A winegrowers' machinery co-operative needs a driverless, battery-powered carrier that straddles one trellised row and hoes under the vines from both sides. Its members are short of drivers in spring. They repair machines themselves with hand tools, so a damaged wheel unit or hoe must come off whole.

The carrier works in dust and rain, and is hosed down. It must turn into the next row on a narrow headland, hoe around trunks without stopping, and halt if it touches a person ahead.

The maker is a small farm-machinery welding shop. Its coating oven takes work 3.5 × 2.5 × 1.5 m high, and its milling machine takes work up to 1 m long. There is no money for press tools or moulds.

| Item | Target or limit |
|---|---|
| Volume | 30 a year |
| Production cost | €90,000 |
| Leaf wall | 0.5 m wide, from 0.8 to 1.9 m high |
| Row spacing; headland | 2.0 m; 6 m |
| Width, wheels straight | 3.0 m at most |
| Length; height (shed) | 4.3 m; 2.9 m at most |
| Mass, ready to work | 2,500 kg |
| Working day | 10 h at 6 kW mean draw |
| Charging | two existing 100 V, 40 A points; 9 h |
| Working speed; slope along the row | 5 km/h; 15% |
| Tool load, each side | 200 kg, lifted through 680 mm |
| Hoeing depth | adjustable, to at least 50 mm |
| Hoe reach | at least 40 mm past the row's centre |
| Contact ahead | sensing to ISO 13856-2; stops before a wheel arrives |

## Design

**What the row and the headland ask for**

The leaf wall fixes the middle of the machine: a tunnel at least 0.5 m wide and clear up to 1.9 m. Everything heavy therefore goes into two tall pods, one in each alley, joined over the top. I set the pods' inner walls 600 mm from the row's centre and the track at 1,970 mm.

The headland decides the steering. With four fixed wheels and a 2,400 mm wheelbase, turning on the spot at 0.7 grip takes 0.7 × 27 kN × 1.2 m = 22.7 kN m. That is 11.5 kN along each side, and the wheels I can afford give 9.2 kN at peak. Front steering alone, with the inner wheel at 60°, puts the rear axle's middle on a 2.37 m radius. A half-turn then lands 4.7 m over, past the next row. So all four wheels steer, by ±120°. At 51° they roll round the machine's centre, and at 90° it moves sideways by one row.

**A frame that fits the oven and the mill**

One welded frame would be cheapest to assemble. From the foot of the lift masts to the arch top it stands 1.72 m high, and the oven takes 1.5 m. I split it into two pod frames, 3.08 m long and 1.27 m high, and one arch frame, 2.64 × 2.30 × 0.53 m high. The arch frame is located by four dowels and held by six M16 bolts at each foot. The front feet have slotted dowel holes and every bolt passes a slot, so the welded lengths may differ by 4 mm either way.

The arches are boxes of 4 mm plate, 160 mm deep and 240 mm high at the middle. A side force of half a wheel's load, 3.4 kN at the ground, bends an arch with 3.4 × 2.31 = 7.9 kN m. Over a section modulus of 218,000 mm³ that is 36 MPa.

The steering bearings need flat, centred seats. A 3 m pod does not fit the mill, but its end box does, at under 1 m. The deck is milled on the welded end box, and the box is then welded to the sills. The price is that a pod's two decks are only as parallel as the jig makes them. How flat and parallel the seats stay through that last weld has to be measured on the first pod before release.

Most frame plates are S355 and the folded ones mild steel, laser cut and welded, and the longitudinal members are sawn hollow section. Most covers are 2 mm aluminium, cut and folded: one tunnel wall weighs about 10 kg, where steel of that thickness would weigh 29. The camera visors are printed in ASA, because there is no money for a mould.

**Legs, wheels and steering**

I count on 2,755 kg, so 6.8 kN a wheel. On a 15% slope the machine needs 4.0 kN for the climb, about 2.2 kN for rolling at 8%, and 1.9 kN for two hoes at full depth: 8.1 kN. Each motor gives 12.3 N m through an 80:1 reducer at 90%, or 880 N m at the wheel. Four wheels of 415 mm radius pull 8.5 kN. Top speed is 232°/s, which is 6 km/h.

Each hub runs on two 70 mm taper roller bearings on a hollow spindle. The reducer's shaft passes through it and carries torque only.

The steering axis passes through the tyre's middle, so a standing wheel scrubs only on its own width: 0.7 × 6.8 kN × 0.113 m = 540 N m. A 1 kW servo, a 100:1 gearbox and a 20-to-120-tooth mesh are limited to 1,200 N m rated and 1,500 peak. The wheel's peak pull, 4.6 kN at about 1 m, loads the slewing ring with 4.6 kN m. That is up to 6.7 kN on each of the twelve M12 screws at 230 mm in the deck, and 7.1 kN on each of the eight at 325 mm in the leg.

Four rigid wheels would leave one in the air on rough ground. Springing all four costs two more sets of pillars, guide blocks and dampers, which I leave out to save money. Only the front wheels slide, by ±50 mm on two 40 mm pillars under a coil-over damper. The spring carries about 5 kN as it stands. The rear legs are plain welded boxes with the same cheeks.

The wheel's cables run down the steering axis through a hollow quill, with 775 mm of free loom to take the twist. Their upper plugs pass the deck, so a leg comes off with its loom.

**Hoes that yield to a trunk**

Each tool hangs on a carriage that runs on four rollers between two upright channels. The channels stand side by side across the pod, so draught loads the rollers on their main rings. Set fore and aft, they would take it on the small side rollers.

The head is hung on an M16 pivot and an M6 shear bolt. In double shear the bolt lets go at 2 × 28.3 mm² × 480 MPa × 60/438 = 3.7 kN at the blade. Draught then puts 3.7 × 1,388/480/2 = 5.3 kN on a lower roller. With the bar wound fully in, twist adds 3.7 × 570/144/2 = 7.3 kN.

The cylinder is rated at 5 kN, against 2 kN of tools and less than 1.5 kN of moving ironwork. A hand-turned lead screw shifts the 60 mm square bar by 300 mm in all, and two bolts clamp it.

A feeler touches the trunk about 100 mm ahead of the blade. The servo then swings the blade at 180°/s, so its tip retreats at 3.14 × 0.44 = 1.38 m/s. At 5 km/h the machine advances at 1.39 m/s, so at first the trunk hardly gains on the tip. The servo gives 285 N m, and clay at 60 mm takes an estimated 265. That margin of 20 N m rests on a guess, so the torque in clay must be measured before release. The two heads are staggered by 500 mm, so the blades miss each other.

**Power and stopping**

Four 100 V, 150 Ah packs hold 60 kWh, two in each pod. Each pod has its own charging inlet, so both existing points are used: 60 kWh at 8 kW takes 7.5 h. Packs slide out over the low rail. Drives and packs are bought sealed to IP67, so the pods can be vented. The inverters are liquid cooled.

Two stop loops run through six buttons, two radio receivers and a safety edge ahead of each front wheel. Opening either loop removes torque, and the spring brakes close. The edge's hoop folds back by 740 × (cos 42° − cos 82°) = 447 mm.

**Order of building**

The frames are welded and coated, then the arch is lowered onto the pods. The wheel drives are built onto the legs at the bench, and the legs are lifted under the decks. Carriages, tools, electrics and the pods' looms follow, then sensors and their cables, covers and wheels. For service, doors hang on pegs once unscrewed, and each hoe head comes off once two bolts, its servo's plug and the feeler's read head are undone.

**Check against the brief**

- Volume: not shown. Nothing needs a die or mould, but the shop's hours for 30 a year have to be worked out.
- Cost: not costed; before release the bought parts must be quoted and the shop's hours priced against €90,000. Rigid rear legs, shared cheeks and cut-and-folded covers serve it.
- Leaf wall: met with the hoes down. Fully raised at the middle setting, their heads just touch the leaf wall; wound further in, they would reach into it. Nothing senses how far the bars are wound, so in the row the controller must keep the blades within 60 mm of the ground at every setting; that limit isn't in the model yet. The heads' tops stand 713 mm above the blades' undersides, so they stay at 773 mm, or about 795 with the front springs extended. The scanner on the right wall stands 318 mm from the centre, against 250 needed. The control box clears 2,136 mm, or about 2,110 with the front springs fully squeezed.
- Row spacing and width: met, 2,642 mm with both bars wound right out. They reach 1,321 mm from the centre, and the next leaf wall begins at 2,000 − 250 = 1,750.
- Length and height: met, about 3,860 mm over the rear right cane guard and 2,552 mm, or about 2,600 with the front springs extended. The contact edges asked for below bring the length, 3.71 m as far as the rear tyres, to 3.71 + 0.15 in front + 0.14 of give and 0.05 of edge behind = 4.05 m.
- Headland: met; it turns within a circle of about 3.9 m. The front edges asked for below, 0.90 + 0.15 = 1.05 m ahead of the steering axis, would collide at 51°: each reaches 1.05 × sin 51° + 0.38 × cos 51° = 1.06 m inward, and the axis is only 0.985 m from the middle. With them the controller must set the inner wheels to 115° instead, which turns the machine round a point 0.985 − 1.2/tan 65° = 0.43 m beside its centre, within about 4.5 m.
- Mass: missed. The estimate is 2,755 kg, still to be weighed. Before release at least 255 kg, and whatever the new contact edges weigh, must come out of frames and legs, beginning with the arch plates at 36 MPa; how thin they may become has to be worked out, and any excess left is a question for the buyer.
- Working day: not shown. 60 kWh is exactly 10 h at 6 kW, with no reserve for ageing or for charge that the packs hold back. Their usable capacity has to be established before release, and larger packs fitted if it is under 60 kWh.
- Charging: met on nominal capacity, 7.5 h.
- Speed: met, 6 km/h. The controller must hold the machine to 5 km/h, because the stopping distances below are worked out for no more; that limit isn't in the model yet either. Slope: to be tested, since the margin is only 0.4 kN.
- Tool load and travel: met, 5 kN rated over 680 mm, though on level ground about 100 mm of that lies below the deepest setting.
- Depth: met, with settings of 30, 45 and 60 mm. Reach: met, 49 mm at the middle setting.
- Hoeing around trunks, and washing: to be tested.
- Contact ahead: missed in part. The bought edge is to ISO 13856-2, but it covers only 300 mm ahead of each front tyre, not the leg beside it. At 5 km/h on the level with 0.4 grip, braking takes 0.25 m and leaves 0.14 s to react, which is to be tested. Down the 15% slope it takes 0.40 m and leaves 0.04 s, so there the machine would probably overrun. No machine may leave the shop until each edge spans tyre and leg, 160 + 381 = 541 mm, and its hoop folds back by at least 0.40 + 0.14 × 1.39 = 0.59 m. That lengthens the machine by about 0.15 m, and a path for the hoop clear of the ground and the cane guards is still to be drawn.

The rear wheels have no contact edge, so reversing relies on lidars and cameras. That and the mass are the first things I would improve. The rear legs must have edges as wide before delivery, low enough to pass under the drop rod, which ends 320 mm above the ground. The controller must also be made to hold reverse and sideways moves to 2 km/h; then the rear edges need at least 0.06 + 0.14 × 0.56 = 0.14 m of give down the slope, provided that tests bear out the grip and the 0.14 s.

design.py (build123d, millimetres) builds the pieces and their assembly, and ends with product, the parts list, where each made piece names the folder of its shop programs. Its other words: bodies: what moves as one, the first standing still; joins: how the copies of a body hold; joints: a tree, each at 0 in the pose drawn; stops: copies that meet at the end of a range; couples: gears, screws, belts and cables; rolls: how it runs on the floor; springs: their two ends; order: each copy with the way it comes from, and how far; show: about six seconds of the product at work; along: threaded on before the wire is fixed; digs: goes into the ground; yearly: how many are made in a year; spec: the ratings, loads, sizes and flows of such a product; drives: what moves each axis; tools: tool points with their payload; harnesses: wires and cables with their ends, holds and runs, cut to length. Part 1 of 6:

FILE: design.py
"""Straddle vineyard tool carrier: two pods under a pair of arches, four steered and driven wheels, two under-vine hoes."""
import math
from collections import defaultdict
from contextlib import contextmanager

from build123d import *

# +y is forward. Sizes are given for the front right quarter; the other quarters mirror it.


def polar(radius, angle):
    return radius * math.cos(math.radians(angle)), radius * math.sin(math.radians(angle))


def bolt_circle(d, count, first=0):
    return [polar(d / 2, first + 360 * k / count) for k in range(count)]


def grid(xs, ys):
    return [(x, y) for x in xs for y in ys]


def both(*values):
    return [sign * v for v in values for sign in (-1, 1)]


def moved(points, by):
    return [(x + by[0], y + by[1]) for x, y in points]


# ---- Standards
CLEAR = {3: 3.4, 4: 4.5, 5: 5.5, 6: 6.6, 8: 9, 10: 11, 12: 13.5, 16: 17.5, 20: 22}  # ISO 273, medium
PITCH = {3: 0.5, 4: 0.7, 5: 0.8, 6: 1, 8: 1.25, 10: 1.5, 12: 1.75, 16: 2, 20: 2.5}  # ISO 261, coarse
CAP_HEAD = {3: (5.5, 2.5), 4: (7, 3), 5: (8.5, 4), 6: (10, 5), 8: (13, 6), 10: (16, 8), 12: (18, 10), 16: (24, 14)}  # ISO 4762: head, key
BUTTON_HEAD = {5: (9.5, 2.75, 3), 6: (10.5, 3.3, 4), 8: (14, 4.4, 5)}  # ISO 7380: head, height, key
HEXAGON = {6: (10, 4), 10: (16, 6.4), 12: (18, 7.5), 16: (24, 10), 20: (30, 12.5)}  # ISO 4017: flats, height
FLANGE_HEAD = {16: (35, 21, 14.4)}  # DIN 6921: flange, flats, height
RIVET_HOLE, RIVET_RIM = {5: 7, 6: 9, 8: 11, 10: 13}, 1.2
RIVET_NUT = {5: (10.5, 5.5), 6: (11, 6.5), 8: (15, 8), 10: (19, 10)}  # as set: length, thread
# Every screw that has no lock nut goes in with medium thread locker.
BEND_R = {2: 2.5, 3: 4, 4: 5}  # inside radius for each sheet thickness
BUTTON_HOLE = 22.3  # IEC 60947-5-1
GROMMET_HOLE, GROMMET_BORE, LEAD_HOLE = 40, 32, 16

# ---- Main sizes
TRACK = 1970
WHEELBASE = 2400
WHEEL_X, WHEEL_Y = TRACK / 2, WHEELBASE / 2
TYRE_D, TYRE_W, LUGS, LUG_H = 830, 320, 18, 35  # 320/65 R16
RIM_D, RIM_W, RIM_BORE, RIM_DISC_T = 406, 254, 161, 8  # W10 x 16
AXLE_Z = TYRE_D / 2
STEER_RANGE, BUMP, LIFT_DOWN, LIFT_UP, BLADE_RANGE, FEELER_RANGE, BUMPER_RANGE = 120, 50, 170, 510, 70, 70, 40
WORK_OFFSET, OFFSET_RANGE = -130, 150  # the bars stand drawn out; 130 further in, at the middle of their travel, the blades reach 50 past the row's centre
OFFSETS = [WORK_OFFSET + travel for travel in both(OFFSET_RANGE)]

# ---- Pod
POD_IN, POD_OUT, BILGE_X, RIDGE_X = 600, 1235, 1125, 990
DECK_Z, DECK_T = 997, 15
FLOOR_Z = DECK_Z + DECK_T
CHINE_Z, EAVE_Z, ROOF_Z = 1160, 1860, 2000
BAY_END, ARCH_DEPTH, BOX_T = 1160, 160, 4
ARCH_FACE, ARCH_Y, STRAP_W = BAY_END + ARCH_DEPTH, BAY_END + ARCH_DEPTH / 2, ARCH_DEPTH - 2 * BOX_T
FOOT_Z, FOOT_T, PAD_T = 1900, 15, 12
PAD_Z = FOOT_Z - PAD_T


def roof_x(z):
    """Where the roof's slope is at that height."""
    return POD_OUT - (z - EAVE_Z) * (POD_OUT - RIDGE_X) / (ROOF_Z - EAVE_Z)


FLANK = [(BILGE_X, FLOOR_Z), (POD_OUT, CHINE_Z), (POD_OUT, EAVE_Z), (roof_x(PAD_Z), PAD_Z)]
BULKHEAD = [(POD_IN, FLOOR_Z), *FLANK, (POD_IN, PAD_Z)]
PORTAL_OPENING = [(720, DECK_Z - 50), (1075, DECK_Z - 50), (1075, 1045), (1125, 1120), (1125, 1700), (1045, 1780), (720, 1780)]
DECK = [(POD_IN, 1050), (BILGE_X + 3, 1050), (BILGE_X + 3, 1328), (1078, 1380), (1078, 1500), (720, 1500), (POD_IN, 1450)]
FOOT_BOLTS, FOOT_DOWEL, FOOT_DUCT = grid((660, 860, 1040), both(40)), (950, 0), (770, 0)
FOOT_DUCT_D, DOWEL_D, DOWEL_L, DOWEL_STUD, DOWEL_HOLE, FOOT_FLOAT = 70, 12, 33, 10, 12.5, 4  # the slots take 4 either way between the welded frames' lengths
SIGHT_HOLE, SIGHT_HOLE_AT = 50, (660, 1825)  # shows the inner pair of foot bolts
RIB_Y, RIB_T = 1054, 10  # with the bulkhead it takes the wheel's pull, 4.6 kN m at the slewing ring
BULKHEAD_WAYS, LOOM_WAY = {"steer": (880, 1660), "nose": (680, 1845), "arch": (770, 1740)}, (WHEEL_X, 1760)
SILL, RAIL, POST, BEARER = (60, 100, 4), (40, 80, 3), (40, 40, 3), (60, 60, 5)  # hollow sections: width, height, wall
SKIN_T, SEAM, ROOF_SEAL_W, SILL_ACCESS = 2, 4, 5.5, 20
FRAME_IN, FRAME_OUT = POD_IN + SKIN_T, POD_OUT - SKIN_T
SILL_XS, SILL_TOP = (FRAME_IN + SILL[0] / 2, 1090), FLOOR_Z + SILL[1]
TOP_RAIL_Z, LOW_RAIL_Z, RAIL_ROW = 1810, 1210, 18
DOOR_SCREW_ZS, WALL_SCREW_ZS = (LOW_RAIL_Z + RAIL_ROW, TOP_RAIL_Z - RAIL_ROW), (FLOOR_Z + SILL[1] / 2, TOP_RAIL_Z - RAIL_ROW)
POST_YS, POST_HOLE_ZS = (160, 1080), (1430, 1740)
WAIST = 150  # half length of the fixed panels between the doors
DOOR_L, DOOR_Y = BAY_END - WAIST - 2 * SEAM, (BAY_END + WAIST) / 2
WAIST_SCREWS, DOOR_SCREWS, BELLY_SCREWS = both(110), (-370, 0, 370), (-370, 0, 310)
DOOR_PEGS, DOOR_PEG_NECK, DOOR_PEG_HEAD, DOOR_DROP = both(300), 10, 15, 3
SKIN_SCREWS, SILL_SCREWS = (sorted(WAIST_SCREWS + both(*[DOOR_Y + y for y in row])) for row in (DOOR_SCREWS, BELLY_SCREWS))
VENT_SLOT, VENT_PITCH, VENT_COUNT, VENT_Z = (150, 10), (180, 26), (4, 9), 1580
SIDE_STOP_Z, ISOLATOR_Z, INLET_AT, GRILLE_Z = 1450, 1330, (90, 1390), 1655

# ---- Nose
NOSE_Y, NOSE_OUT, NOSE_TOP, NOSE_CHINE, NOSE_TOE, NOSE_T = 1540, 1150, 1555, 1110, 1092, 3
RECESS_X, RECESS_Z = 1015, 1365
HOOD_LOW, HOOD_HIGH, HOOD_LIP, HOOD_CREASE, HOOD_CORNER = 1565, 1855, 33, 1020, 1790
HOOD_SCREW_XS, HOOD_SCREW_ZS = (640, 800, 960), (1543, 1875)
STOP_AT, MARKER_AT, MARKER, MARKER_SCREWS = (1062, 1482), (652, 1455), (90, 150, 6), grid([0], both(30))
VISOR_X, VISOR_UP, VISOR_L, VISOR_W, VISOR_H, VISOR_WALL = 985, 15, 200, 130, 60, 3
VISOR_SCREWS, EYE_AT = grid([14], both(38)), (22, 0)
NOTICE, NOTICE_X, NOTICE_UP = (190, 120), 668, 105
GUARD_D, GUARD_WALL, GUARD_R, GUARD_AT = 35, 3, 105, (770, 1445)
GUARD_PATH = [(0, 35), (0, -70), (175, -300), (150, -700)]
PIPE_CLAMP = (71, 30, 58, 52)  # DIN 3015-1 group 5: length, width, height, screw centres
GUARD_STANDOFF, GUARD_SCREW, GUARD_CLAMPS = PIPE_CLAMP[2] / 2, PIPE_CLAMP[3] / 2, (-15, 20)
GUARD_SCREWS = [(GUARD_AT[0] + x, GUARD_AT[1] + z) for x, z in grid(both(GUARD_SCREW), GUARD_CLAMPS)]
STRIP_W = 65
STRIP = [(RIDGE_X, ROOF_Z), (RIDGE_X - 32, ROOF_Z - 56), (POD_OUT - STRIP_W, EAVE_Z - 38), (POD_OUT - STRIP_W, 1075), (POD_OUT, CHINE_Z), (POD_OUT, EAVE_Z)]
STRIP_ARCH_BOLTS, STRIP_POD_BOLTS = [(1000, 1955), (1072, 1927)], [(1150, 1868), *grid([1202], range(1820, 1200, -130))]

# ---- Arch
ARCH_TOP, TUNNEL_Z, ARCH_BASE = 2430, 2190, FOOT_Z + FOOT_T
ARCH_OUTER = [(roof_x(ARCH_BASE), ARCH_BASE), (RIDGE_X, ROOF_Z), (880, 2045), (570, ARCH_TOP)]
ARCH_INNER = [(594, ARCH_BASE), (530, 2030), (390, TUNNEL_Z)]
SIGN, SIGN_T = [(520, 2048), (872, 2048), (722, 2234), (384, 2234), (384, 2204)], 1
TIE, TIE_X, TIE_Z = (60, 80, 3), 200, 2350
SHOULDER_TIE, SHOULDER_TIE_AT = (60, 60, 3), (660, 2150)
LIGHT_BAR, LIGHT_Z = (485, 48, 50), 2368
AMBER, AMBER_X = (80, 50, 25), 477
TUNNEL_LIGHT, TUNNEL_LIGHT_Z = (1000, 45, 18), 2245
LAMP_EAR, LAMP_FOOT = 9, 3
ARCH_WAYS = [(-300, 2340), (0, 2305), (300, 2340)]
SENSOR_RAIL, SENSOR_RAIL_L, SENSOR_RAIL_BOLTS = (60, 60, 3), 1060, grid(both(330), [0])
LIDAR_X, LIDAR_SCREWS, LIDAR_H, LIDAR_FOOT = 480, grid(both(36), both(18)), 62, 4
AERIAL_X, KNOB_Z = -120, 2215
RECEIVER_SCREWS, RECEIVER_FOOT = grid([0], both(23)), 4
BRIDGE_Y, BRIDGE_W, BRIDGE_SCREWS = 650, 160, grid(both(TIE_X), both(55))
BOX_W, BOX_L, BOX_H, CASE_T, BOX_FLANGE = 330, 520, 168, 3, 60
LID, BOX_MOUTH, BOX_RIM_T, BOX_FLOOR_T, GASKET_T, GASKET_GAP = (BOX_W + 6, BOX_L + 60), (284, 500), 12, 8, 2.5, 2
BOX_TOP = TIE_Z - TIE[1] / 2
BOX_SCREWS, LID_SCREWS = grid(both(TIE_X), both(200)), grid(both(155), both(90, 270)) + grid([0], both(270))
BOX_WAYS, DRAIN_AT = grid((-110, -37, 37, 110), [-55]), (0, -222)
GLAND_BORES = {"Cable gland": 13, "Trunk gland": 10, "Data gland": 6}  # the two holes of the first are drawn as one
SCAN_MAST, SCAN_MAST_Y, SCAN_MAST_ZS = (170, 230), -860, (1085, 1960)
SCAN_MAST_SCREWS = grid(both(SCAN_MAST[1] / 2 + 22), (1200, 1450, 1700))
SCANNER, SCANNER_Z = (430, 96, 112), 1486
DROP_ROD_ZS, DROP_ROD_CLAMPS, CONDUIT_ZS, CONDUIT_ARCH_Z = (320, 1215), (1115, 1185), (1720, 1500), 2110

# ---- Steering; x and y from the steering axis
YOKE_Z, YOKE_T, YOKE_R, YOKE_HALF, YOKE_HOLE = 930, 15, 185, 212, 90
RING_Z = YOKE_Z + YOKE_T
YOKE_SEAT, DECK_SEAT = 2, 3  # recesses, milled after welding, that carry and centre the slewing ring
RING_FOOT = RING_Z - YOKE_SEAT
RING_H, RING_BORE, RING_RACE, RING_STEP = DECK_Z + DECK_SEAT - RING_FOOT, 200, 280, 10
YOKE_PILOT, DECK_PILOT, PILOT_PLAY, BORE_STOCK = 348, 278, 0.08, 2
YOKE_DRAINS = bolt_circle(255, 4, 45)  # rain and wash water leave the well inside the slewing ring
YOKE_CLAMPS = [*grid((-340, -140), both(165)), (100, -185)]  # holes for the milling fixture
MODULE, RING_TEETH, PINION_TEETH, BACKLASH = 3, 120, 20, 0.2
PINION_SPLINE = (6, 26, 30, 6)  # ISO 14: teeth, minor, major, width
PINION_Y, PINION_Z, PINION_W, PINION_BORE = MODULE * (RING_TEETH + PINION_TEETH) / 2, 953, 42, PINION_SPLINE[1]
GEAR_GUARD_W, GEAR_GUARD_YS, GEAR_GUARD_Z = 100, (186, 255), RING_Z + 3
PINION_RECESS = 14
PINION_SECTION = [(40, 0), (MODULE * (PINION_TEETH + 2), 0, 1), (MODULE * (PINION_TEETH + 2), PINION_W, 1), (PINION_BORE, PINION_W, 0.5), (PINION_BORE, PINION_RECESS), (40, PINION_RECESS)]
DECK_BOLTS, YOKE_BOLTS = bolt_circle(230, 12), bolt_circle(325, 8, 22.5)
GEARBOX_BOLTS, GEARBOX_PILOT, GEARBOX_FOOT, GEARBOX_H, GEARBOX_BANDS = grid(both(58), both(48)), 90, 14, 200, (72, 118)
SERVO_W, SERVO_L, SERVO_FLANGE, SERVO_PILOT, SERVO_SHAFT, SERVO_BOLTS = 80, 170, 10, 70, 19, bolt_circle(90, 4, 45)  # 80 mm servo frame
QUILL_D, QUILL_FLANGE, QUILL_SCREWS = 40, 8, bolt_circle(108, 3)
QUILL_SECTION = [(32, -4, 4), (YOKE_HOLE - PILOT_PLAY, -4, 1), (YOKE_HOLE - PILOT_PLAY, 0), (124, 0, 0.5), (124, QUILL_FLANGE, 0.5), (QUILL_D - 0.03, QUILL_FLANGE, 3), (QUILL_D - 0.03, 90, 0.5), (32, 90, 1.5)]
PEG_R, PEG_ANGLE, PEG_D, PEG_SLEEVE, PEG_H = 206, -63, 30, 38, 47
PEG_SWING = STEER_RANGE + 3 + math.degrees((PEG_D + PEG_SLEEVE) / 2 / PEG_R)  # the yoke's peg meets those of the deck 3 degrees beyond the steering range
STEER_DISC, READER_SCREW, READER_GAP = 64, (17, 14), 1.5
GREASER_AT = (765, 1420)
NOZZLE_AT, GREASE_Z = polar(MODULE * RING_TEETH / 2, 125), FLOOR_Z + 14  # over the ring's teeth

# ---- Leg
HUB_X, HUB_PLATE_T, HUB_PLATE_BORE = -185, 12, 120
MOTOR_X, LEG_IN, LEG_HALF, CHEEK_T, LEG_FOOT = HUB_X - HUB_PLATE_T, -373, 196, 8, 205
THROAT, THROAT_R = [(HUB_X + 8, 825), (-130, 875)], 90  # where the cheek sweeps out over the tyre
CHEEK = [(LEG_IN, YOKE_Z), (LEG_IN, 280), (-290, LEG_FOOT), (HUB_X + 8, LEG_FOOT), *THROAT, (10, 905), (10, YOKE_Z)]
LEG_COVER_ZS, LEG_COVER_LIP, LEG_COVER_SCREWS = (285, 918), 48, grid([LEG_IN + 25], (330, 600, 870))
LEG_WAY, LEG_WINDOW, LEG_WINDOW_Z = (50, 34), (240, 200), 720
LASHING_X, LASHING_ZS, LASHING_SCREW = -255, (310, 750), 42
PILLAR_D, PILLAR_X, PILLAR_Y, PILLAR_Z, PILLAR_L = 40, -233, 150, 235, 430
PILLAR_SECTION = [(0, 0), (PILLAR_D - 0.06, 0, 1.5), (PILLAR_D - 0.06, PILLAR_L, 1.5), (0, PILLAR_L)]
PILLAR_BOLT, PILLAR_THREAD, PILLAR_HOLE, PILLAR_LUG_T, PILLAR_LUG_W, BUFFER_D, BUFFER_H = 20, 40, 20.5, 15, 66, 62, 20
LEG_RIB = [(0, 215), (25, 215), (80, 560), (80, 720), (20, 800), (0, 800)]  # from the cheek outward, and z
SHIM_T = 1  # chosen to suit each welded leg
BLOCK, BLOCK_BORE, BLOCK_SCREW, BUSH_L = (70, 80, 50), 44, 29, 40
BLOCK_ZS = (PILLAR_Z + BUFFER_H + BUMP, PILLAR_Z + PILLAR_L - BUFFER_H - BUMP - BLOCK[2])
DAMPER_X, DAMPER_Z, DAMPER_L, DAMPER_EYE, DAMPER_SEAT = -259, 570, 300, 26, 30
DAMPER_ROD_L, DAMPER_STROKE = 186, 2 * BUMP + BUFFER_H  # it has stroke left when a bump stop is squeezed
ROAD_SPRING = {"wire": 16, "outer": 116, "active_coils": 7.5, "free_length": 296, "fitted_length": DAMPER_L - 2 * DAMPER_SEAT}  # 5 kN as it stands

# ---- Bumper
BUMPER_D, BUMPER_WALL, BUMPER_R, BUMPER_X, BUMPER_ARM, BUMPER_SLANT = 25, 2.5, 75, -215, 740, -42
HINGE_Y, HINGE_Z, HINGE_XS, HINGE_BAR, HINGE_BUSH = 300, 840, (-286, -186), 35, (12, 14, 12, 20, 1)  # bush: bore, outside, length, flange, its thickness
HINGE_REACH = HINGE_Y - LEG_HALF - CHEEK_T
EDGE_L, EDGE_SOCKET = 300, (25, -8)
BUMPER_PATH = [(BUMPER_X, HINGE_BAR / 2), (BUMPER_X, BUMPER_ARM), (BUMPER_X + BUMPER_R + EDGE_L, BUMPER_ARM)]
TAIL_ANGLE, TAIL_STOP_R, HOOK_HOLE = 180 + BUMPER_RANGE / 2, 45, 9
TAIL_TIP = polar(70, TAIL_ANGLE)
BUMPER_SPRING = {"wire": 6, "outer": 40, "active_coils": 36, "free_length": 278, "fitted_length": 332}  # 500 N at rest, 950 folded
HOOK_SAG = 0.9  # of a hook's wire below the middle of its hole
LEG_SIDE_WAY = (-250, 895)

# ---- Wheel hub; z runs outboard from the hub plate
REDUCER_D, REDUCER_L, REDUCER_FLANGE, REDUCER_BOLTS, SPINDLE_BOLTS, SPINDLE_PILOT = 200, 140, 265, bolt_circle(240, 6, 30), bolt_circle(170, 6), 110
HUB_BEARING, HUB_SEAL, HUB_NUT = (70, 125, 26.25, 24, 21), (100, 130, 12), (70, 92, 12)  # ISO 355 30214, DIN 3760, DIN 981 KM14
CONE_FIT, CUP_FIT = 0.02, -0.04  # seats k6 and N7
HUB_CONE_SEAT, HUB_CUP_SEAT = HUB_BEARING[0] + CONE_FIT, HUB_BEARING[1] + CUP_FIT
SPINDLE_FACE, HUB_START, CONE_IN, CONE_OUT, HUB_END, WHEEL_FACE, SHAFT_END = 158, 174, 190, 260, 280, 294, 320
SPINDLE_SECTION = [(52, REDUCER_L - 4, 1), (SPINDLE_PILOT - 0.04, REDUCER_L - 4, 1), (SPINDLE_PILOT - 0.04, REDUCER_L), (REDUCER_D - 4, REDUCER_L, 1), (REDUCER_D - 4, SPINDLE_FACE, 1),
                   (HUB_SEAL[0], SPINDLE_FACE, 3), (HUB_SEAL[0], CONE_IN, 2), (HUB_CONE_SEAT, CONE_IN), (HUB_CONE_SEAT, HUB_END - 6, 1.5), (52, HUB_END - 6, 1)]
HUB_FLANGE_D, HUB_FLANGE_T, STUDS, STUD_D = 245, 20, bolt_circle(205, 6), 18  # six studs M18 x 1.5 on 205, bore 161
HUB_SECTION = [(HUB_SEAL[1], HUB_START, 1), (158, HUB_START, 2), (158, HUB_END - HUB_FLANGE_T, 4), (HUB_FLANGE_D, HUB_END - HUB_FLANGE_T, 1), (HUB_FLANGE_D, HUB_END, 1), (HUB_CUP_SEAT, HUB_END, 1),
               (HUB_CUP_SEAT, CONE_OUT - HUB_BEARING[2]), (113, CONE_OUT - HUB_BEARING[2]), (113, CONE_IN + HUB_BEARING[2]), (HUB_CUP_SEAT, CONE_IN + HUB_BEARING[2]),
               (HUB_CUP_SEAT, HUB_START + HUB_SEAL[2], 0.5), (HUB_SEAL[1], HUB_START + HUB_SEAL[2])]
SPLINE = (8, 42, 48, 8)  # ISO 14: teeth, minor, major, width
DRIVE_FLANGE_SECTION = [(SPLINE[1], HUB_END), (104, HUB_END), (104, HUB_END - 5), (HUB_BEARING[1] - 0.16, HUB_END - 5, 1), (HUB_BEARING[1] - 0.16, HUB_END), (HUB_FLANGE_D, HUB_END, 1), (HUB_FLANGE_D, WHEEL_FACE, 1),
                        (RIM_BORE - 0.2, WHEEL_FACE), (RIM_BORE - 0.2, WHEEL_FACE + 10, 1), (80, WHEEL_FACE + 10, 3), (80, SHAFT_END, 1), (SPLINE[1], SHAFT_END)]
MOTOR_D, MOTOR_L, MOTOR_EAR, MOTOR_PILOT, MOTOR_SHAFT, MOTOR_BOLTS = 200, 95, 12, 80, 25, bolt_circle(240, 4, 45)
BRAKE_D, BRAKE_L, BRAKE_SCREWS, RESOLVER_SCREWS = 148, 55, bolt_circle(132, 3, 60), grid([0], both(35))
BRAKE_SEATS, TERMINAL_BOX = bolt_circle(132, 6), (70, 42, 34)  # on the motor; the box's width, height over the case, and length
RELEASE_SCREWS, RELEASE_HOLE = grid([0], both(54)), 22  # wound in through the leg's cover, they free the brake for towing
CAP_T = 5

# ---- Lift
# The masts stand side by side across the pod, so that the rollers' main rings take the draught. The right bar passes before its masts and the left one behind.
MAST_X, MAST, MAST_BACK, MAST_ZS, MAST_BAY, MAST_TIE_T = 805, (90, 45, 12), 99, (710, 1960), 95, 15
BAR, BAR_Y, BAR_Z = (60, 60, 2), 105, 450  # bright square bar, EN 10278 h11: width, height, corner
SLEEVE_T, SLEEVE_W, SLEEVE_XS, SLEEVE_PLAY, CLAMP_XS = 15, 104, (705, 985), 1, both(100)  # welded round a mandrel, and masked inside
SLEEVE_X, SLEEVE_L, SLEEVE_TOP = sum(SLEEVE_XS) / 2, SLEEVE_XS[1] - SLEEVE_XS[0], BAR_Z + BAR[1] / 2 + SLEEVE_PLAY
CARRIAGE, CARRIAGE_TOP, ROLLER_ZS, ROLLER_D, ROLLER_STUD, ROLLER_STUD_L = (100, 80, 8), 1435, (920, 1400), 64.8, 20, 35
WEB_TOP, WEB_WINDOW = ROLLER_ZS[1] - 45, (110, 56)  # the window lets a spanner at the lower rollers' nuts
CARRIAGE_Z = BAR_Z - BAR[1] / 2 - SLEEVE_T - 12
RAM_X, RAM_LUG_H, RAM_LUG_T, RAM_EYE, RAM_PIN = 945, 45, 12, 30, 25
RAM_ZS = (SLEEVE_TOP + SLEEVE_T + RAM_LUG_H, MAST_ZS[1] - RAM_LUG_H)
RAM_FORK = RAM_EYE + 1 + 2 * RAM_LUG_T
RAM_PIN_SECTION = [(0, -RAM_FORK - 0.3), (RAM_PIN - 0.05, -RAM_FORK - 0.3, 1), (RAM_PIN - 0.05, 0), (34, 0), (34, 6, 1), (0, 6)]
BAR_STOP, BAR_END, BAR_END_SCREWS = SLEEVE_XS[0] - OFFSETS[1] - CAP_HEAD[10][0] / 2, SLEEVE_XS[1] - OFFSETS[0], grid(both(15), [0])
SCREW_Y, SCREW_D, SCREW_LEAD, SCREW_L, SCREW_JOURNAL = 90, 20, 4, 420, 14  # ISO 2904 Tr 20 x 4
SCREW_NUT, SCREW_NUT_BOLTS, NUT_BRACKET_X = (30, 35, 56, 8), grid(both(21.5), [0]), 880  # nut: body, length, flange, its thickness
SCREW_HEAD, SCREW_PIN = (22, 20), 5  # flats and length; 10 N m on a spanner moves the bar with 3 kN
SCREW_NECK = SLEEVE_T + 1.2  # from thrust collar to head: the coated end plate turns free at its thickest
WELL, TOOL_WAY, BAR_CLIP_X = [(700, 64), (910, 64), (910, 45), (980, 45)], (690, 200), 596

# ---- Hoe; x and y from the blade's axis
HEAD_X, HEAD_YS = 515, {-1: -635, 1: -135}  # the heads are staggered, so that the blades swing clear of each other at every offset
ARM_END, HEAD_PLATE_T, HEAD_PILOT, HEAD_BOLTS = 570, 25, 80, bolt_circle(138, 4, 45)
# 3.7 kN on the blade hub shears the M6 bolt, class 8.8, and the head swings back and up on the M16 one
TRIP_Y, SHEAR_Y, TRIP_HOLES, CLEVIS_T, CLEVIS_PLAY = 130, 190, (16.25, 6.3), 10, 0.3
BAR_START, HEAD_TOP = HEAD_X + BAR[0] / 2, BAR_Z - BAR[1] / 2
HEAD_UNDER = HEAD_TOP - HEAD_PLATE_T
HEAD_PLATE = [(-40, -85), (40, -85), (85, -40), (85, 50), (52, 90), (52, 215), (-45, 277), (-78, 277), (-132, 120), (-132, 30), (-85, -40)]
HEAD_BEARING, HEAD_SEAL, HEAD_NUT = (40, 68, 19, 19, 14.5), (50, 72, 8), (40, 58, 9)  # ISO 355 32008, DIN 3760, DIN 981 KM8
HEAD_CONE_SEAT, HEAD_CUP_SEAT = HEAD_BEARING[0] + CONE_FIT, HEAD_BEARING[1] + CUP_FIT
HOUSING_D, HOUSING_FOOT, HOUSING_TOP, SEAL_Z, CONE_LOW, NIPPLE_Z = 95, 108, HEAD_UNDER + 3, 125, 140, 270
CONE_HIGH = HOUSING_TOP - 1  # the nut stands clear of the housing, for a hook spanner
SKIRT_BORE, NECK_D = 78, 75  # the housing's skirt hangs over the hub's neck, and their gap drains downward
HOUSING_SECTION = [(SKIRT_BORE, HOUSING_FOOT, 1), (HOUSING_D, HOUSING_FOOT, 1), (HOUSING_D, HEAD_UNDER - 16, 4), (158, HEAD_UNDER - 16, 1), (158, HEAD_UNDER, 1), (HEAD_PILOT - 0.3, HEAD_UNDER), (HEAD_PILOT - 0.3, HOUSING_TOP, 1),
                   (HEAD_CUP_SEAT, HOUSING_TOP, 1), (HEAD_CUP_SEAT, CONE_HIGH - HEAD_BEARING[2]), (60, CONE_HIGH - HEAD_BEARING[2]), (60, CONE_LOW + HEAD_BEARING[2]), (HEAD_CUP_SEAT, CONE_LOW + HEAD_BEARING[2]),
                   (HEAD_CUP_SEAT, SEAL_Z + HEAD_SEAL[2], 0.5), (HEAD_SEAL[1], SEAL_Z + HEAD_SEAL[2]), (HEAD_SEAL[1], SEAL_Z, 1), (SKIRT_BORE, SEAL_Z)]
BLADE_Z, BLADE_T, BLADE_L, BLADE_W, BLADE_RAKE, BLADE_BEVEL, BLADE_LAND, BLADE_HEEL = 12, 8, 440, 70, 15, 35, 1, 110
BLADE_SINK = 22.4  # ISO 10642 M10
BLADE_HUB_D, BLADE_SCREWS, HUB_SEAT = 148, bolt_circle(105, 4, 45), (42, 122)
BLADE_HUB_SECTION = [(58, BLADE_Z + BLADE_T, 1), (BLADE_HUB_D, BLADE_Z + BLADE_T, 1), (BLADE_HUB_D, 90), (NECK_D, 105), (NECK_D, HUB_SEAT[1], 1),
                     (HEAD_BEARING[0], HUB_SEAT[1], 1), (HEAD_BEARING[0], HUB_SEAT[0]), (58, HUB_SEAT[0])]
TANG_D, TANG_TOP, HUB_KEY, TANG_KEY, HUB_KEY_Z, TANG_KEY_Z = 35, 497, (12, 8, 70), (10, 8, 70), 82, 459  # keys DIN 6885 A, two at each seat: 85 MPa at 400 N m
HOE_SPINDLE_SECTION = [(0, HUB_SEAT[0] + 1), (HEAD_BEARING[0] - 0.07, HUB_SEAT[0] + 1, 1), (HEAD_BEARING[0] - 0.07, HUB_SEAT[1]), (HEAD_SEAL[0], HUB_SEAT[1], 1), (HEAD_SEAL[0], CONE_LOW, 1), (HEAD_CONE_SEAT, CONE_LOW),
                       (HEAD_CONE_SEAT, CONE_HIGH + 13, 1), (TANG_D - 0.03, CONE_HIGH + 13), (TANG_D - 0.03, TANG_TOP, 1), (0, TANG_TOP)]
HOE_GEAR_H, HOE_GEAR_FOOT = 135, 12
FEELER_AT, FEELER_D, FEELER_R, FEELER_Z, FEELER_TOP, FEELER_L, FEELER_RAKE = (-100, 85), 12, 36, 190, 463, 340, 10
FEELER_PATH = [(0, 0, FEELER_TOP), (0, 0, FEELER_Z), (FEELER_L, 0, FEELER_Z)]
FEELER_BUSH_D, FEELER_BUSH_L, FEELER_SCREWS, FEELER_DISC = 24, 60, grid(both(20), [0]), 41
FEELER_BUSH_SECTION = [(FEELER_D + 0.2, -FEELER_BUSH_L), (FEELER_BUSH_D, -FEELER_BUSH_L, 1), (FEELER_BUSH_D, -6), (53, -6, 0.5), (53, 0, 0.5), (FEELER_BUSH_D - 0.3, 0), (FEELER_BUSH_D - 0.3, HEAD_PLATE_T + 0.5, 0.5), (FEELER_D + 0.2, HEAD_PLATE_T + 0.5)]
LEVER_Z, LEVER_T, LEVER_TIP, LEVER_STOP_R, LEVER_STOP_D, LEVER_STOP_L = 450, 10, polar(50, 120), 32, 12, 65
LEVER_STOP_ANGLE = 60
LEVER_STOP_AT = polar(LEVER_STOP_R, LEVER_STOP_ANGLE)
LEVER_HEEL, CROSS_HOLE, CROSS_ANGLE, COLLAR = 15, 5, 270 + FEELER_RAKE, (22, 12)
LEVER_PIN_L = 28  # a coiled pin through lever and rod takes the blow when the feeler springs back to its stop
FEELER_SPRING = {"wire": 2.5, "outer": 24, "active_coils": 36, "free_length": 130, "fitted_length": 160}  # 33 to 97 N, which is 6 to 15 N at the trunk
SPRING_ANGLE = 65
POST_D, POST_NECK, POST_H = 10, 6, (LEVER_Z - HEAD_TOP) / 2
HOOK_REACH = (POST_NECK + FEELER_SPRING["wire"]) / 2
SPRING_ANCHOR, = moved(moved([FEELER_AT], LEVER_TIP), polar(FEELER_SPRING["fitted_length"] - 2 * HOOK_REACH, SPRING_ANGLE))
GAUGE_D, GAUGE_W, GAUGE_HUB_W, GAUGE_Y, GAUGE_BORE, GAUGE_LEG_T, GAUGE_BOLT_YS = 250, 60, 64, 360, 25, 15, both(22)
WORK_DEPTH, GAUGE_STEPS = 30, [(0, 0), (22, -15), (0, -30)]  # the leg's three pairs of holes set the blade 30, 45 or 60 deep
GAUGE_Z = BLADE_Z + WORK_DEPTH + GAUGE_D / 2
GAUGE_AXLE_SECTION = [(12.5, 0.5), (GAUGE_BORE - 0.05, 0.5, 0.5), (GAUGE_BORE - 0.05, GAUGE_HUB_W), (34, GAUGE_HUB_W), (34, GAUGE_HUB_W + 4, 0.5), (12.5, GAUGE_HUB_W + 4)]

# ---- Electrics
BATTERY, BATTERY_AT, BATTERY_FOOT, TRAY_T = (420, 680, 255), (970, 630), 8, 3
TRAY_L, TRAY_TOP = 752, LOW_RAIL_Z + RAIL[1] / 2 + 2  # a pack slides straight out over the low rail, onto a trolley
BATTERY_BOLTS = grid(both(120), both(358))
PANEL_X, PANEL_T, PANEL_YS, PANEL_ZS = FRAME_IN + POST[0], 5, (140, 1100), (1375, 1920)
UNIT_Z, UNIT_EAR, UNIT_FOOT = 1680, 9, 5.5
INVERTER, SERVO_DRIVE, FUSE_BLOCK, CONVERTER, CONTACTOR = (180, 200, 80), (160, 90, 55), (110, 200, 60), (90, 160, 55), (60, 70, 70)  # height, width, depth
COMPUTER, SWITCH, SAFETY_RELAY = (150, 220, 55), (50, 280, 30), (36, 100, 60)
INVERTER_Y, STEER_DRIVE_Y, TOOL_DRIVE_Y, NODE_Y = 930, 720, 570, 330
FUSE_BLOCK_Z, CONTACTOR_Z, CONVERTER_Z, NODE_Z = 1630, 1745, 1610, 1760
CONTACTOR_Y, CHARGE_Y, INLET_STEM = 375, 260, 32
NODE_BOARD, MAIN_BOARD, BOARD_T, BOARD_EDGE, STANDOFF_H = (130, 200), (130, 200), 1.6, 6, 10
NODE_CASE, NODE_MOUTH, NODE_LID_SCREWS = (156, 226, 33), (136, 206), grid(both(73), both(36, 108)) + grid([0], both(108))
HEADER_H, HEADER_WAYS, SHROUD = NODE_CASE[2] + GASKET_GAP - STANDOFF_H - BOARD_T, (2, 12, 18), 5  # each header's flange seals against the lid
HEADER_PITCH, HEADER_DRILL = (9.1, 4.45), 1.8  # Deutsch DT: between the rows, and along them
MAIN_BOARD_Y, RELAY_Y, COMPUTER_Y, SWITCH_Z = -110, -25, 70, 2385
POWER_LANE_Z, SIGNAL_LANE_Z, TRUNK_LANE_Z, LANE_TIES = 1450, 1870, 1900, (200, 480, 640, 830)
PACK_TIE, TOOL_TIE = (180, 1510), (330, 1400)
RADIATOR_SCREW_XS, PUMP_SCREW_XS, COOLER_FOOT, TOP_BEARER_Y = (1110, 1160), (980, 1060), 3, MAST_BAY + POST[0] / 2
CLIP_W, CLIP_WALL, CLIP_FOOT, MOUNT_H = 15, 2, 3, 7
LEG_LOOM, TOOL_LOOM, TRUNK, CONDUIT = 18, GLAND_BORES["Cable gland"], GLAND_BORES["Trunk gland"], 27
YOKE_CLIP_X, TWIST_CLIP_Z, STEER_CLIP_Z, NOSE_TIE, EDGE_PLUG = -110, 1580, 1480, (880, 1820), (850, 1850)
BRACKET_T, BRACKET_CLIP = 3, 190  # the leg loom's lower clip, above the axle
PLUGS = {"M12": (15, 9), "M23": (28, 12), "M40": (46, 16), "SB175": (54, 25, 22), "pluggable 3.81 10": (39, 11, 6),  # across, depth
         **{f"Deutsch {ways}": (wide, 16, 14) for ways, wide in ((2, 11), (6, 20), (8, 24.5), (12, 33.5), (18, 47))}}
SOCKETS = {  # on bought units: plug, foot of the socket, and the way the plug comes out
    "Battery": {"power": ("SB175", (290, 0, BATTERY[2]), (0, 0, 1)), "data": ("M12 4", (BATTERY[1] / 2, 0, 150), (1, 0, 0))},
    "Inverter": {"supply": ("SB175", (-INVERTER[0] / 2, 0, 25), (-1, 0, 0)), "data": ("Deutsch 6", (INVERTER[0] / 2, 0, 25), (1, 0, 0)),
                 "motor": ("M40 4", (45, 0, INVERTER[2]), (0, 0, 1)), "sensor": ("Deutsch 8", (-20, 0, INVERTER[2]), (0, 0, 1))},
    "Servo drive": {"supply": ("Deutsch 2", (-SERVO_DRIVE[0] / 2, 0, 25), (-1, 0, 0)), "data": ("Deutsch 6", (SERVO_DRIVE[0] / 2, 0, 25), (1, 0, 0)),
                    "motor": ("M23 8", (-10, 0, SERVO_DRIVE[2]), (0, 0, 1)), "sensor": ("M12 4", (-55, 0, SERVO_DRIVE[2]), (0, 0, 1))},
    "Converter": {"supply": ("Deutsch 2", (-CONVERTER[0] / 2, 0, 25), (-1, 0, 0)), "output": ("Deutsch 2", (0, 0, CONVERTER[2]), (0, 0, 1))},
    **{name: {"coil": ("Deutsch 2", (CONTACTOR[0] / 2, 0, 45), (1, 0, 0))} for name in ("Contactor", "Charge contactor")},
    **{f"Header {ways}-way": {"loom": (f"Deutsch {ways}", (0, 0, HEADER_H), (0, 0, 1))} for ways in HEADER_WAYS},
    "Fuse block": {"data": ("M12 4", (-35, 0, FUSE_BLOCK[2]), (0, 0, 1))},
    "Safety relay": {"board": ("pluggable 3.81 10", (0, 0, SAFETY_RELAY[2]), (0, 0, 1))},
    "Servo stator": {"motor": ("M23 8", (SERVO_W / 2, 0, SERVO_L - 30), (1, 0, 0))},
    "Ram barrel": {"motor": ("M23 8", (65, 0, -315), (0, 0, -1)), "float": ("M12 4", (105, 0, -62), (1, 0, 0))},
    "Computer": {name: (plug, (x, y, COMPUTER[2]), (0, 0, 1)) for name, plug, x, y in (("rear", "M12 8", -45, 40), ("front", "M12 8", 45, -40), ("board", "Deutsch 6", -45, -70))},
    "Sensor switch": {port: ("M12 4" if port == "supply" else "M12 8", (0, 27 * (k - 3.5), SWITCH[2]), (0, 0, 1)) for k, port in enumerate([*range(8), "supply"])},
    "Lidar": {"data": ("M12 8", (32, 0, 18), (1, 0, 0))},
    "Corner camera": {"data": ("M12 8", (30, 0, 24), (1, 0, 0))},
    "Radio aerial": {"data": ("M12 8", (12, 0, 12), (1, 0, 0))},
    "Scanner": {"data": ("M12 8", (-SCANNER[0] / 2, 0, 85), (-1, 0, 0))},
}
DRIVE_BUS = ["GND", "CANH", "CANL", "STO1", "STO2"]
TRUNK_NETS = ["V_TRUNK", *DRIVE_BUS, "A0", "A4", "B0", "B4", "W1", "W2"]  # A and B are the two stop loops, W the packs' wake lines
CAN_UNIT = ["V_AUX", "GND", "CANH", "CANL"]
NODE_SOCKETS = {  # sealed headers for Deutsch DT plugs: place on the board, and the net at each pin
    "J1": ((-40, 66), ["V_REAR", *DRIVE_BUS, "A0", "A1", "B0", "B1", "V_AUX", "GND", *CAN_UNIT]),
    "J2": ((40, -66), ["V_FRONT", *DRIVE_BUS, "A2", "A3", "B2", "B3", "V_AUX", "GND", *CAN_UNIT]),
    "J3": ((-40, -66), ["A1", "A2", "B1", "B2", "V_AUX", "GND", "WAKE", "W1", "W2", "GND", "V_AUX", "COOL", "V_AUX", "COOL", "V_AUX", "FLOAT"]),
    "J4": ((-40, 0), [*["WAKE", "GND", "CANH", "CANL"] * 2, *CAN_UNIT, "PILOT", "GND", "CANH", "CANL"]),
    "J5": ((40, 33), ["+24V", "GND"]),
    "J6": ((40, 73), TRUNK_NETS),
    "J7": ((40, -7), ["A3", "A4", "B3", "B4", "STO1", "COIL", "V_AUX", "CHARGE"]),
}
LAMP_NETS = ["V_LAMP", "BAR", "V_LAMP", "AMBER", "V_LAMP", "AMBER", "V_LAMP", "TUNNEL", "V_LAMP", "GND"]
MAIN_SOCKETS = {  # Molex Micro-Fit 3.0
    "J1": ((-42, 72), ["+24V", *DRIVE_BUS, "LA0", "LA1", "LB0", "LB1", "W1", "W2"]),
    "J2": ((-42, -72), ["+24V", *DRIVE_BUS, "LA1", "LA2", "LB1", "LB2", "W2", "W1"]),
    "J3": ((-42, -20), [*LAMP_NETS, "LA2", "LA3", "LB2", "LB3", "V_NET", "GND"]),
    "J4": ((42, 70), [*LAMP_NETS, "LA3", "LA4", "LB3", "LB4", "V_NET", "GND"]),
    "J5": ((42, -74), ["V_PC", "GND", "V_PC", "GND", "CANH", "CANL"]),
    "J6": ((42, -20), ["V_LOOP", "GND", "LA0", "LA4", "LB0", "LB4", "STO1", "STO2", "V_LOOP", "RESET"]),
}
STEM_L = 40  # of buttons and aerials with an M12 socket in the stem


# ======== Sketches and features that many pieces share
OUT, IN, END, MID, UP, DOWN = (Vector(v) for v in ((1, 0, 0), (-1, 0, 0), (0, 1, 0), (0, -1, 0), (0, 0, 1), (0, 0, -1)))
STANDING = (Align.CENTER, Align.CENTER, Align.MIN)


def swapped(points):
    return [(y, x) for x, y in points]


def across(points):
    """The points, and their mirror images on the other side of x = 0 in the opposite order."""
    return [*points, *[(-x, y) for x, y in reversed(points)]]


def outline(points, r=0):
    with BuildSketch() as sketch:
        Polygon(*points, align=None)
        if r:
            fillet(sketch.vertices(), r)
    return sketch.sketch


def oblong(x0, x1, y0, y1, r=0):
    return outline([(x0, y0), (x1, y0), (x1, y1), (x0, y1)], r)


def centred(w, h, r=0):
    return oblong(-w / 2, w / 2, -h / 2, h / 2, r)


def hollow_section(w, h, wall):
    """Cold-formed hollow section, EN 10219."""
    with BuildSketch() as sketch:
        RectangleRounded(w, h, 2 * wall)
        RectangleRounded(w - 2 * wall, h - 2 * wall, wall, mode=Mode.SUBTRACT)
    return sketch.sketch


def channel_section(w, h, wall):
    return outline(across([(w / 2, 0), (w / 2, h), (w / 2 - wall, h), (w / 2 - wall, wall)]))


def hexagon(flats):
    return outline(bolt_circle(flats / math.cos(math.radians(30)), 6))


def arc_slot(radius, start, sweep_angle, width):
    with BuildSketch() as sketch:
        SlotArc(Edge.make_circle(radius, start_angle=start, end_angle=start + sweep_angle), width)
    return sketch.sketch


def slot(length, width):
    with BuildSketch() as sketch:
        SlotOverall(length, width)
    return sketch.sketch


def tie_bridges(points):
    """A pair of slots for a cable tie at each point."""
    with BuildSketch() as sketch:
        with Locations(*points), GridLocations(0, 16, 1, 2):
            SlotOverall(14, 6)
    return sketch.sketch


def chamfered(section):
    """(radius, z) round a turned section, whose corners are (diameter, z) or (diameter, z, chamfer)."""
    corners, points = [Vector(c[0] / 2, c[1]) for c in section], []
    for k, (corner, given) in enumerate(zip(corners, section)):
        neighbours = (corners[k - 1], corners[(k + 1) % len(corners)])
        points += [corner + (n - corner).normalized() * given[2] for n in neighbours] if len(given) > 2 else [corner]
    return [(p.X, p.Y) for p in points]


def half_section(section):
    return Plane.XZ * outline(chamfered(section))


def bent_section(points, t):
    """The section of a folded sheet whose metal lies to the left of the line through the points."""
    line = [Vector(p) for p in points]
    ways = [(b - a).normalized() for a, b in zip(line, line[1:])]
    lefts = [UP.cross(w) for w in (ways[0], *ways, ways[-1])]
    other = [p + (a + b) * (t / (1 + a.dot(b))) for p, a, b in zip(line, lefts, lefts[1:])]
    with BuildSketch() as sketch:
        Polygon(*line, *reversed(other), align=None)
        for k in range(1, len(line) - 1):
            outside, inside = (line[k], other[k]) if ways[k - 1].cross(ways[k]).Z > 0 else (other[k], line[k])
            fillet(sketch.vertices().sort_by_distance(inside)[0], BEND_R[t])
            fillet(sketch.vertices().sort_by_distance(outside)[0], BEND_R[t] + t)
    return sketch.sketch


def flanged(base, flanges, t):
    """Flats and bends of a sheet with edge flanges. Outlines lie on the outside: the base anticlockwise, each flange starting along its bend line."""
    flats = [Face(Wire.make_polygon(points)) for points in (base, *flanges)]
    normals, bends, middle = [flats[0].normal_at()], [], flats[0].center()
    for k, points in enumerate(flanges, 1):
        start, line = Vector(points[0]), (Vector(points[1]) - Vector(points[0])).normalized()
        leaving, going = ((v - line * v.dot(line)).normalized() for v in (start - middle, flats[k].center() - start))
        angle, about, inward = leaving.get_angle(going), leaving.cross(going).normalized(), going.dot(normals[0]) < 0
        radius = BEND_R[t] + t * inward
        setback = radius * math.tan(math.radians(angle / 2))
        cuts = Plane(start - leaving * setback, z_dir=-leaving), Plane(start + going * setback, z_dir=going)
        flats[0], flats[k] = flats[0].split(cuts[0]), flats[k].split(cuts[1])
        normals.append(normals[0].rotate(Axis((0, 0, 0), about), angle))
        bends.append((k, cuts, line, angle, Axis(cuts[0].origin + normals[0] * (-radius if inward else radius), about)))
    solids = [Solid.extrude(flat, normal * -t) for flat, normal in zip(flats, normals)]
    for k, cuts, line, angle, axis in bends:
        spans = [[(Vector(v) - cut.origin).dot(line) for v in flat.vertices() if cut.contains(Vector(v), 1e-4)] for flat, cut in zip((flats[0], flats[k]), cuts)]
        a, b = (cuts[0].origin + line * s for s in (max(map(min, spans)), min(map(max, spans))))
        solids.append(Solid.revolve(Face(Wire.make_polygon([a, b, b - normals[0] * t, a - normals[0] * t])), angle, axis))
    return solids


def gear_outline(teeth, first=0):
    """Involute spur teeth at 20 degrees, the first centred on that angle."""
    pitch_r, pressure = MODULE * teeth / 2, math.radians(20)
    base_r, root_r, tip_r = pitch_r * math.cos(pressure), pitch_r - 1.25 * MODULE, pitch_r + MODULE

    def half_angle(r):
        a = math.acos(min(base_r / r, 1))
        return math.degrees((math.pi * MODULE / 2 - BACKLASH) / (2 * pitch_r) + math.tan(pressure) - pressure - math.tan(a) + a)

    radii, edges = (max(base_r, root_r), pitch_r, tip_r), []
    for k in range(teeth):
        at = first + 360 * k / teeth
        rise, fall = ([polar(r, at + side * half_angle(r)) for r in radii] for side in (-1, 1))
        gap = [polar(root_r, at + half_angle(root_r)), polar(root_r, at + 360 / teeth - half_angle(root_r))]
        edges += [Edge.make_three_point_arc(*rise), Edge.make_line(rise[2], fall[2]), Edge.make_three_point_arc(*fall), Edge.make_line(*gap)]
        if base_r > root_r:
            edges += [Edge.make_line(polar(root_r, at - half_angle(root_r)), rise[0]), Edge.make_line(fall[0], gap[0])]
    return Face(Wire.combine(edges)[0])


def spline_points(spline, play=0):
    teeth, minor, major, width = spline
    flank = [(d / 2 - play, math.degrees(math.asin((width - 2 * play) / (d - 2 * play)))) for d in (minor + 0.6, major)]
    return [polar(r, 360 * k / teeth + side * a) for k in range(teeth) for side in (-1, 1) for r, a in flank[::-side]]


def face_at(point, normal=UP):
    return Plane(origin=point, z_dir=normal)


def level(z):
    return Plane.XY.offset(z)


def holes(points, d, plane=Plane.XY, depth=None):
    """Holes in the part being built: right through, or that deep from the plane."""
    with Locations(*[plane * Pos(*p) for p in points]):
        if depth:
            Cylinder(d / 2, depth, align=(Align.CENTER, Align.CENTER, Align.MAX), mode=Mode.SUBTRACT)
        else:
            Hole(d / 2)


def wall_holes(points, normal, d, depth):
    """Holes at those points of a face that looks along the normal."""
    with Locations(*[face_at(p, normal) for p in points]):
        Hole(d / 2, depth)


def slots(points, d, play, t):
    """Holes through a plate, drawn out by that play either way along y."""
    for point in points:
        extrude(Pos(*point) * Rot(0, 0, 90) * slot(d + 2 * play, d), t, mode=Mode.SUBTRACT)


def boss(d, z0, z1, points=((0, 0),), mode=Mode.ADD):
    with Locations(*[(x, y, z0) for x, y in points]):
        Cylinder(d / 2, z1 - z0, align=STANDING, mode=mode)


def bore(d, z0, z1, points=((0, 0),)):
    boss(d, z0, z1, points, Mode.SUBTRACT)


def keyway_top(shaft):
    """From the axis to the floor of a hub's keyway, DIN 6885."""
    return shaft / 2 + 3.3


def key_floor(shaft, key):
    """From the axis to the floor of a shaft's keyseat, DIN 6885."""
    return shaft / 2 + 3 - key[1]


def clip_reach(loom):
    """From a P-clip's loom to its screw."""
    return loom / 2 + 11


def unit_screws(size):
    return grid(both(size[0] / 2 - 12), both(size[1] / 2 + UNIT_EAR))


def lamp_screws(size):
    return grid(both(size[0] / 2 + LAMP_EAR), [0])


def board_screws(size):
    return grid(both(size[0] / 2 - BOARD_EDGE), (*both(size[1] / 2 - BOARD_EDGE), 0))


def header_ways(nets):
    return next(ways for ways in HEADER_WAYS if ways >= len(nets))


def header_pins(ways):
    """Numbered down one row and up the other."""
    return [(side * HEADER_PITCH[0] / 2, side * HEADER_PITCH[1] * ((ways - 2) / 4 - k)) for side in (1, -1) for k in range(ways // 2)]


def header_outline(ways, margin, r=0):
    """The shroud round a header's plug, larger by that margin."""
    return centred(*[side + SHROUD + margin for side in PLUGS[f"Deutsch {ways}"][1::-1]], r)


def reader_screws(disc):
    return grid([disc / 2 + READER_SCREW[0]], both(READER_SCREW[1]))


def hood_plane(x, up):
    """On the hood's slope, that far up from its lower fold: x runs up the slope."""
    slope = Vector(0, ARCH_FACE - NOSE_Y, HOOD_HIGH - HOOD_LOW).normalized()
    return Plane(Vector(x, NOSE_Y + SKIN_T, HOOD_LOW) + slope * up, x_dir=slope, z_dir=slope.cross(OUT))


def slope_plane(line, z, side=1):
    """On the slanted side of the arch between the last two points of the line, at that height: x runs up the slope."""
    low, high = (Vector(x, 0, h) for x, h in line[-2:])
    slope = (high - low).normalized()
    return Plane(low + slope * ((z - low.Z) / slope.Z), x_dir=slope, z_dir=END.cross(slope) * side)

# ======== Pod frame
def make_deck(machined=True, seat=0):
    axis = (WHEEL_X, WHEEL_Y)
    with BuildPart() as deck:
        extrude(outline(DECK, 6), DECK_T)
        if machined:
            bore(DECK_PILOT, seat, seat + DECK_SEAT, [axis])
        holes(moved(DECK_BOLTS, axis), CLEAR[12])
        holes([axis], STEER_DISC + 4)  # the leg comes off with its encoder ring
        holes([(WHEEL_X, WHEEL_Y + PINION_Y)], GEARBOX_PILOT if machined else GEARBOX_PILOT - BORE_STOCK)
        holes(moved(GEARBOX_BOLTS, (WHEEL_X, WHEEL_Y + PINION_Y)) + [GREASER_AT], 10)
        holes(moved([(-x, y) for x, y in reader_screws(STEER_DISC)], axis), 3)
        holes(moved([NOZZLE_AT], axis), 6)
    return deck.part


def make_opposite_deck():
    return make_deck(seat=DECK_T - DECK_SEAT)


def make_deck_rib():
    with BuildPart() as rib:
        extrude(oblong(SILL_XS[0] + SILL[0] / 2, SILL_XS[1] - SILL[0] / 2, FLOOR_Z, SILL_TOP - 2 * SILL[2]), RIB_T)
    return rib.part


def make_gear_guard():
    """A tray under the deck that keeps fingers and canes out of the pinion's mesh."""
    (near, far), half, high = GEAR_GUARD_YS, GEAR_GUARD_W / 2, DECK_Z - GEAR_GUARD_Z
    walls = [[(x, near, 0), (x, far - 5, 0), (x, far - 5, high), (x, near, high)] for x in both(half)]
    walls.append([(5 - half, far, 0), (half - 5, far, 0), (half - 5, far, high), (5 - half, far, high)])
    with BuildPart() as guard:
        add(flanged([(-half, near, 0), (-half, far, 0), (half, far, 0), (half, near, 0)], walls, SKIN_T))
    return guard.part


def make_bulkhead():
    with BuildPart() as bulkhead:
        extrude(outline(BULKHEAD), BOX_T)
        holes(BULKHEAD_WAYS.values(), GROMMET_HOLE)
        holes([LOOM_WAY], FOOT_DUCT_D)
        holes([(WHEEL_X + clip_reach(LEG_LOOM), TWIST_CLIP_Z), (BULKHEAD_WAYS["steer"][0] - clip_reach(TOOL_LOOM), STEER_CLIP_Z)], RIVET_HOLE[6])
    return bulkhead.part


def make_portal():
    with BuildPart() as portal:
        extrude(outline(BULKHEAD), BOX_T)
        extrude(outline(PORTAL_OPENING, 20), BOX_T, mode=Mode.SUBTRACT)
        holes(STRIP_POD_BOLTS, RIVET_HOLE[8])
        holes([SIGHT_HOLE_AT], SIGHT_HOLE)
        holes(grid(HOOD_SCREW_XS, HOOD_SCREW_ZS[1:]), RIVET_HOLE[6])
        extrude(tie_bridges([NOSE_TIE]), BOX_T, mode=Mode.SUBTRACT)
    return portal.part


def make_flank():
    with BuildPart() as flank:
        extrude(Plane.XZ * bent_section(FLANK, BOX_T), STRAP_W / 2, both=True)
    return flank.part


def make_jamb():
    with BuildPart() as jamb:
        extrude(oblong(-STRAP_W / 2, STRAP_W / 2, FLOOR_Z, PAD_Z), BOX_T)
    return jamb.part


def make_arch_pad():
    with BuildPart() as pad:
        extrude(oblong(POD_IN, roof_x(FOOT_Z), -ARCH_DEPTH / 2, ARCH_DEPTH / 2), PAD_T)
        slots(FOOT_BOLTS, CLEAR[16], FOOT_FLOAT, PAD_T)
        holes([FOOT_DOWEL], DOWEL_STUD)
        holes([FOOT_DUCT], FOOT_DUCT_D)
    return pad.part


def make_sill():
    with BuildPart() as sill:
        extrude(Plane.XZ * hollow_section(*SILL), BAY_END, both=True)
        wall_holes([(0, y, -SILL[1] / 2) for y in SILL_SCREWS], DOWN, RIVET_HOLE[6], SILL[2])
    return sill.part


def make_outer_sill():
    x, y = DECK_BOLTS[-1]
    with BuildPart() as sill:
        add(make_sill())
        holes(grid([WHEEL_X + x - SILL_XS[1]], both(WHEEL_Y + y)), SILL_ACCESS)  # for one screw of each slewing ring
    return sill.part


def make_inner_sill():
    with BuildPart() as sill:
        add(make_sill())
        wall_holes([(-SILL[0] / 2, y, 0) for y in SKIN_SCREWS], IN, RIVET_HOLE[6], SILL[2])
    return sill.part


def make_rail():
    with BuildPart() as rail:
        extrude(Plane.XZ * hollow_section(*RAIL), BAY_END, both=True)
        wall_holes([(RAIL[0] / 2, y, z) for y, z in grid(SKIN_SCREWS, both(RAIL_ROW))], OUT, RIVET_HOLE[6], RAIL[2])
    return rail.part


def make_door_rail():
    with BuildPart() as rail:
        add(make_rail())
        wall_holes([(RAIL[0] / 2, y, -RAIL_ROW) for y in both(*[DOOR_Y + y for y in DOOR_PEGS])], OUT, RIVET_HOLE[6], RAIL[2])
    return rail.part


def make_post():
    with BuildPart() as post:
        extrude(hollow_section(*POST), TOP_RAIL_Z - RAIL[1] / 2 - SILL_TOP)
        wall_holes([(POST[0] / 2, 0, z - SILL_TOP) for z in POST_HOLE_ZS], OUT, RIVET_HOLE[6], POST[2])
    return post.part


def make_bearer():
    with BuildPart() as bearer:
        extrude(Plane.YZ.offset(SILL_XS[0] + SILL[0] / 2) * hollow_section(*BEARER), SILL_XS[1] - SILL_XS[0] - SILL[0])
        wall_holes([(sum(SILL_XS) / 2, 0, -BEARER[1] / 2)], DOWN, 5, BEARER[2])  # vent for welding
    return bearer.part


def make_top_bearer():
    with BuildPart() as bearer:
        extrude(Plane.YZ.offset(FRAME_IN + RAIL[0]) * hollow_section(*POST), FRAME_OUT - FRAME_IN - 2 * RAIL[0])
        wall_holes([(x, 0, -POST[1] / 2) for x in (*RADIATOR_SCREW_XS, *PUMP_SCREW_XS)], DOWN, RIVET_HOLE[6], POST[2])
    return bearer.part


def make_nose():
    rise = (HOOD_HIGH - HOOD_LOW, HOOD_CORNER - HOOD_LOW)
    face = [(POD_IN, NOSE_TOP), (NOSE_OUT, NOSE_TOP), (NOSE_OUT, NOSE_CHINE + 20), (NOSE_TOE, FLOOR_Z), (RECESS_X, FLOOR_Z), (RECESS_X, RECESS_Z - 12), (RECESS_X - 12, RECESS_Z), (POD_IN, RECESS_Z)]
    inner = [(NOSE_Y, RECESS_Z), (NOSE_Y, NOSE_TOP), (ARCH_FACE, NOSE_TOP + rise[0]), (ARCH_FACE, FLOOR_Z), (NOSE_Y - 100, FLOOR_Z)]
    outer = [(NOSE_Y, NOSE_CHINE), (NOSE_Y, NOSE_TOP + 4), (ARCH_FACE, NOSE_TOP + 4 + rise[1]), (ARCH_FACE, NOSE_CHINE)]
    with BuildPart() as nose:
        add(flanged([(x, NOSE_Y, z) for x, z in face], [[(POD_IN, *p) for p in inner], [(NOSE_OUT, *p) for p in outer]], NOSE_T))
        front = Plane.XZ.offset(NOSE_T - NOSE_Y)
        holes([STOP_AT], BUTTON_HOLE, front, NOSE_T)
        holes(grid(HOOD_SCREW_XS, HOOD_SCREW_ZS[:1]), RIVET_HOLE[6], front, NOSE_T)
        holes(GUARD_SCREWS, CLEAR[6], front, NOSE_T)
        holes(moved(MARKER_SCREWS, MARKER_AT), CLEAR[5], front, NOSE_T)
    return nose.part
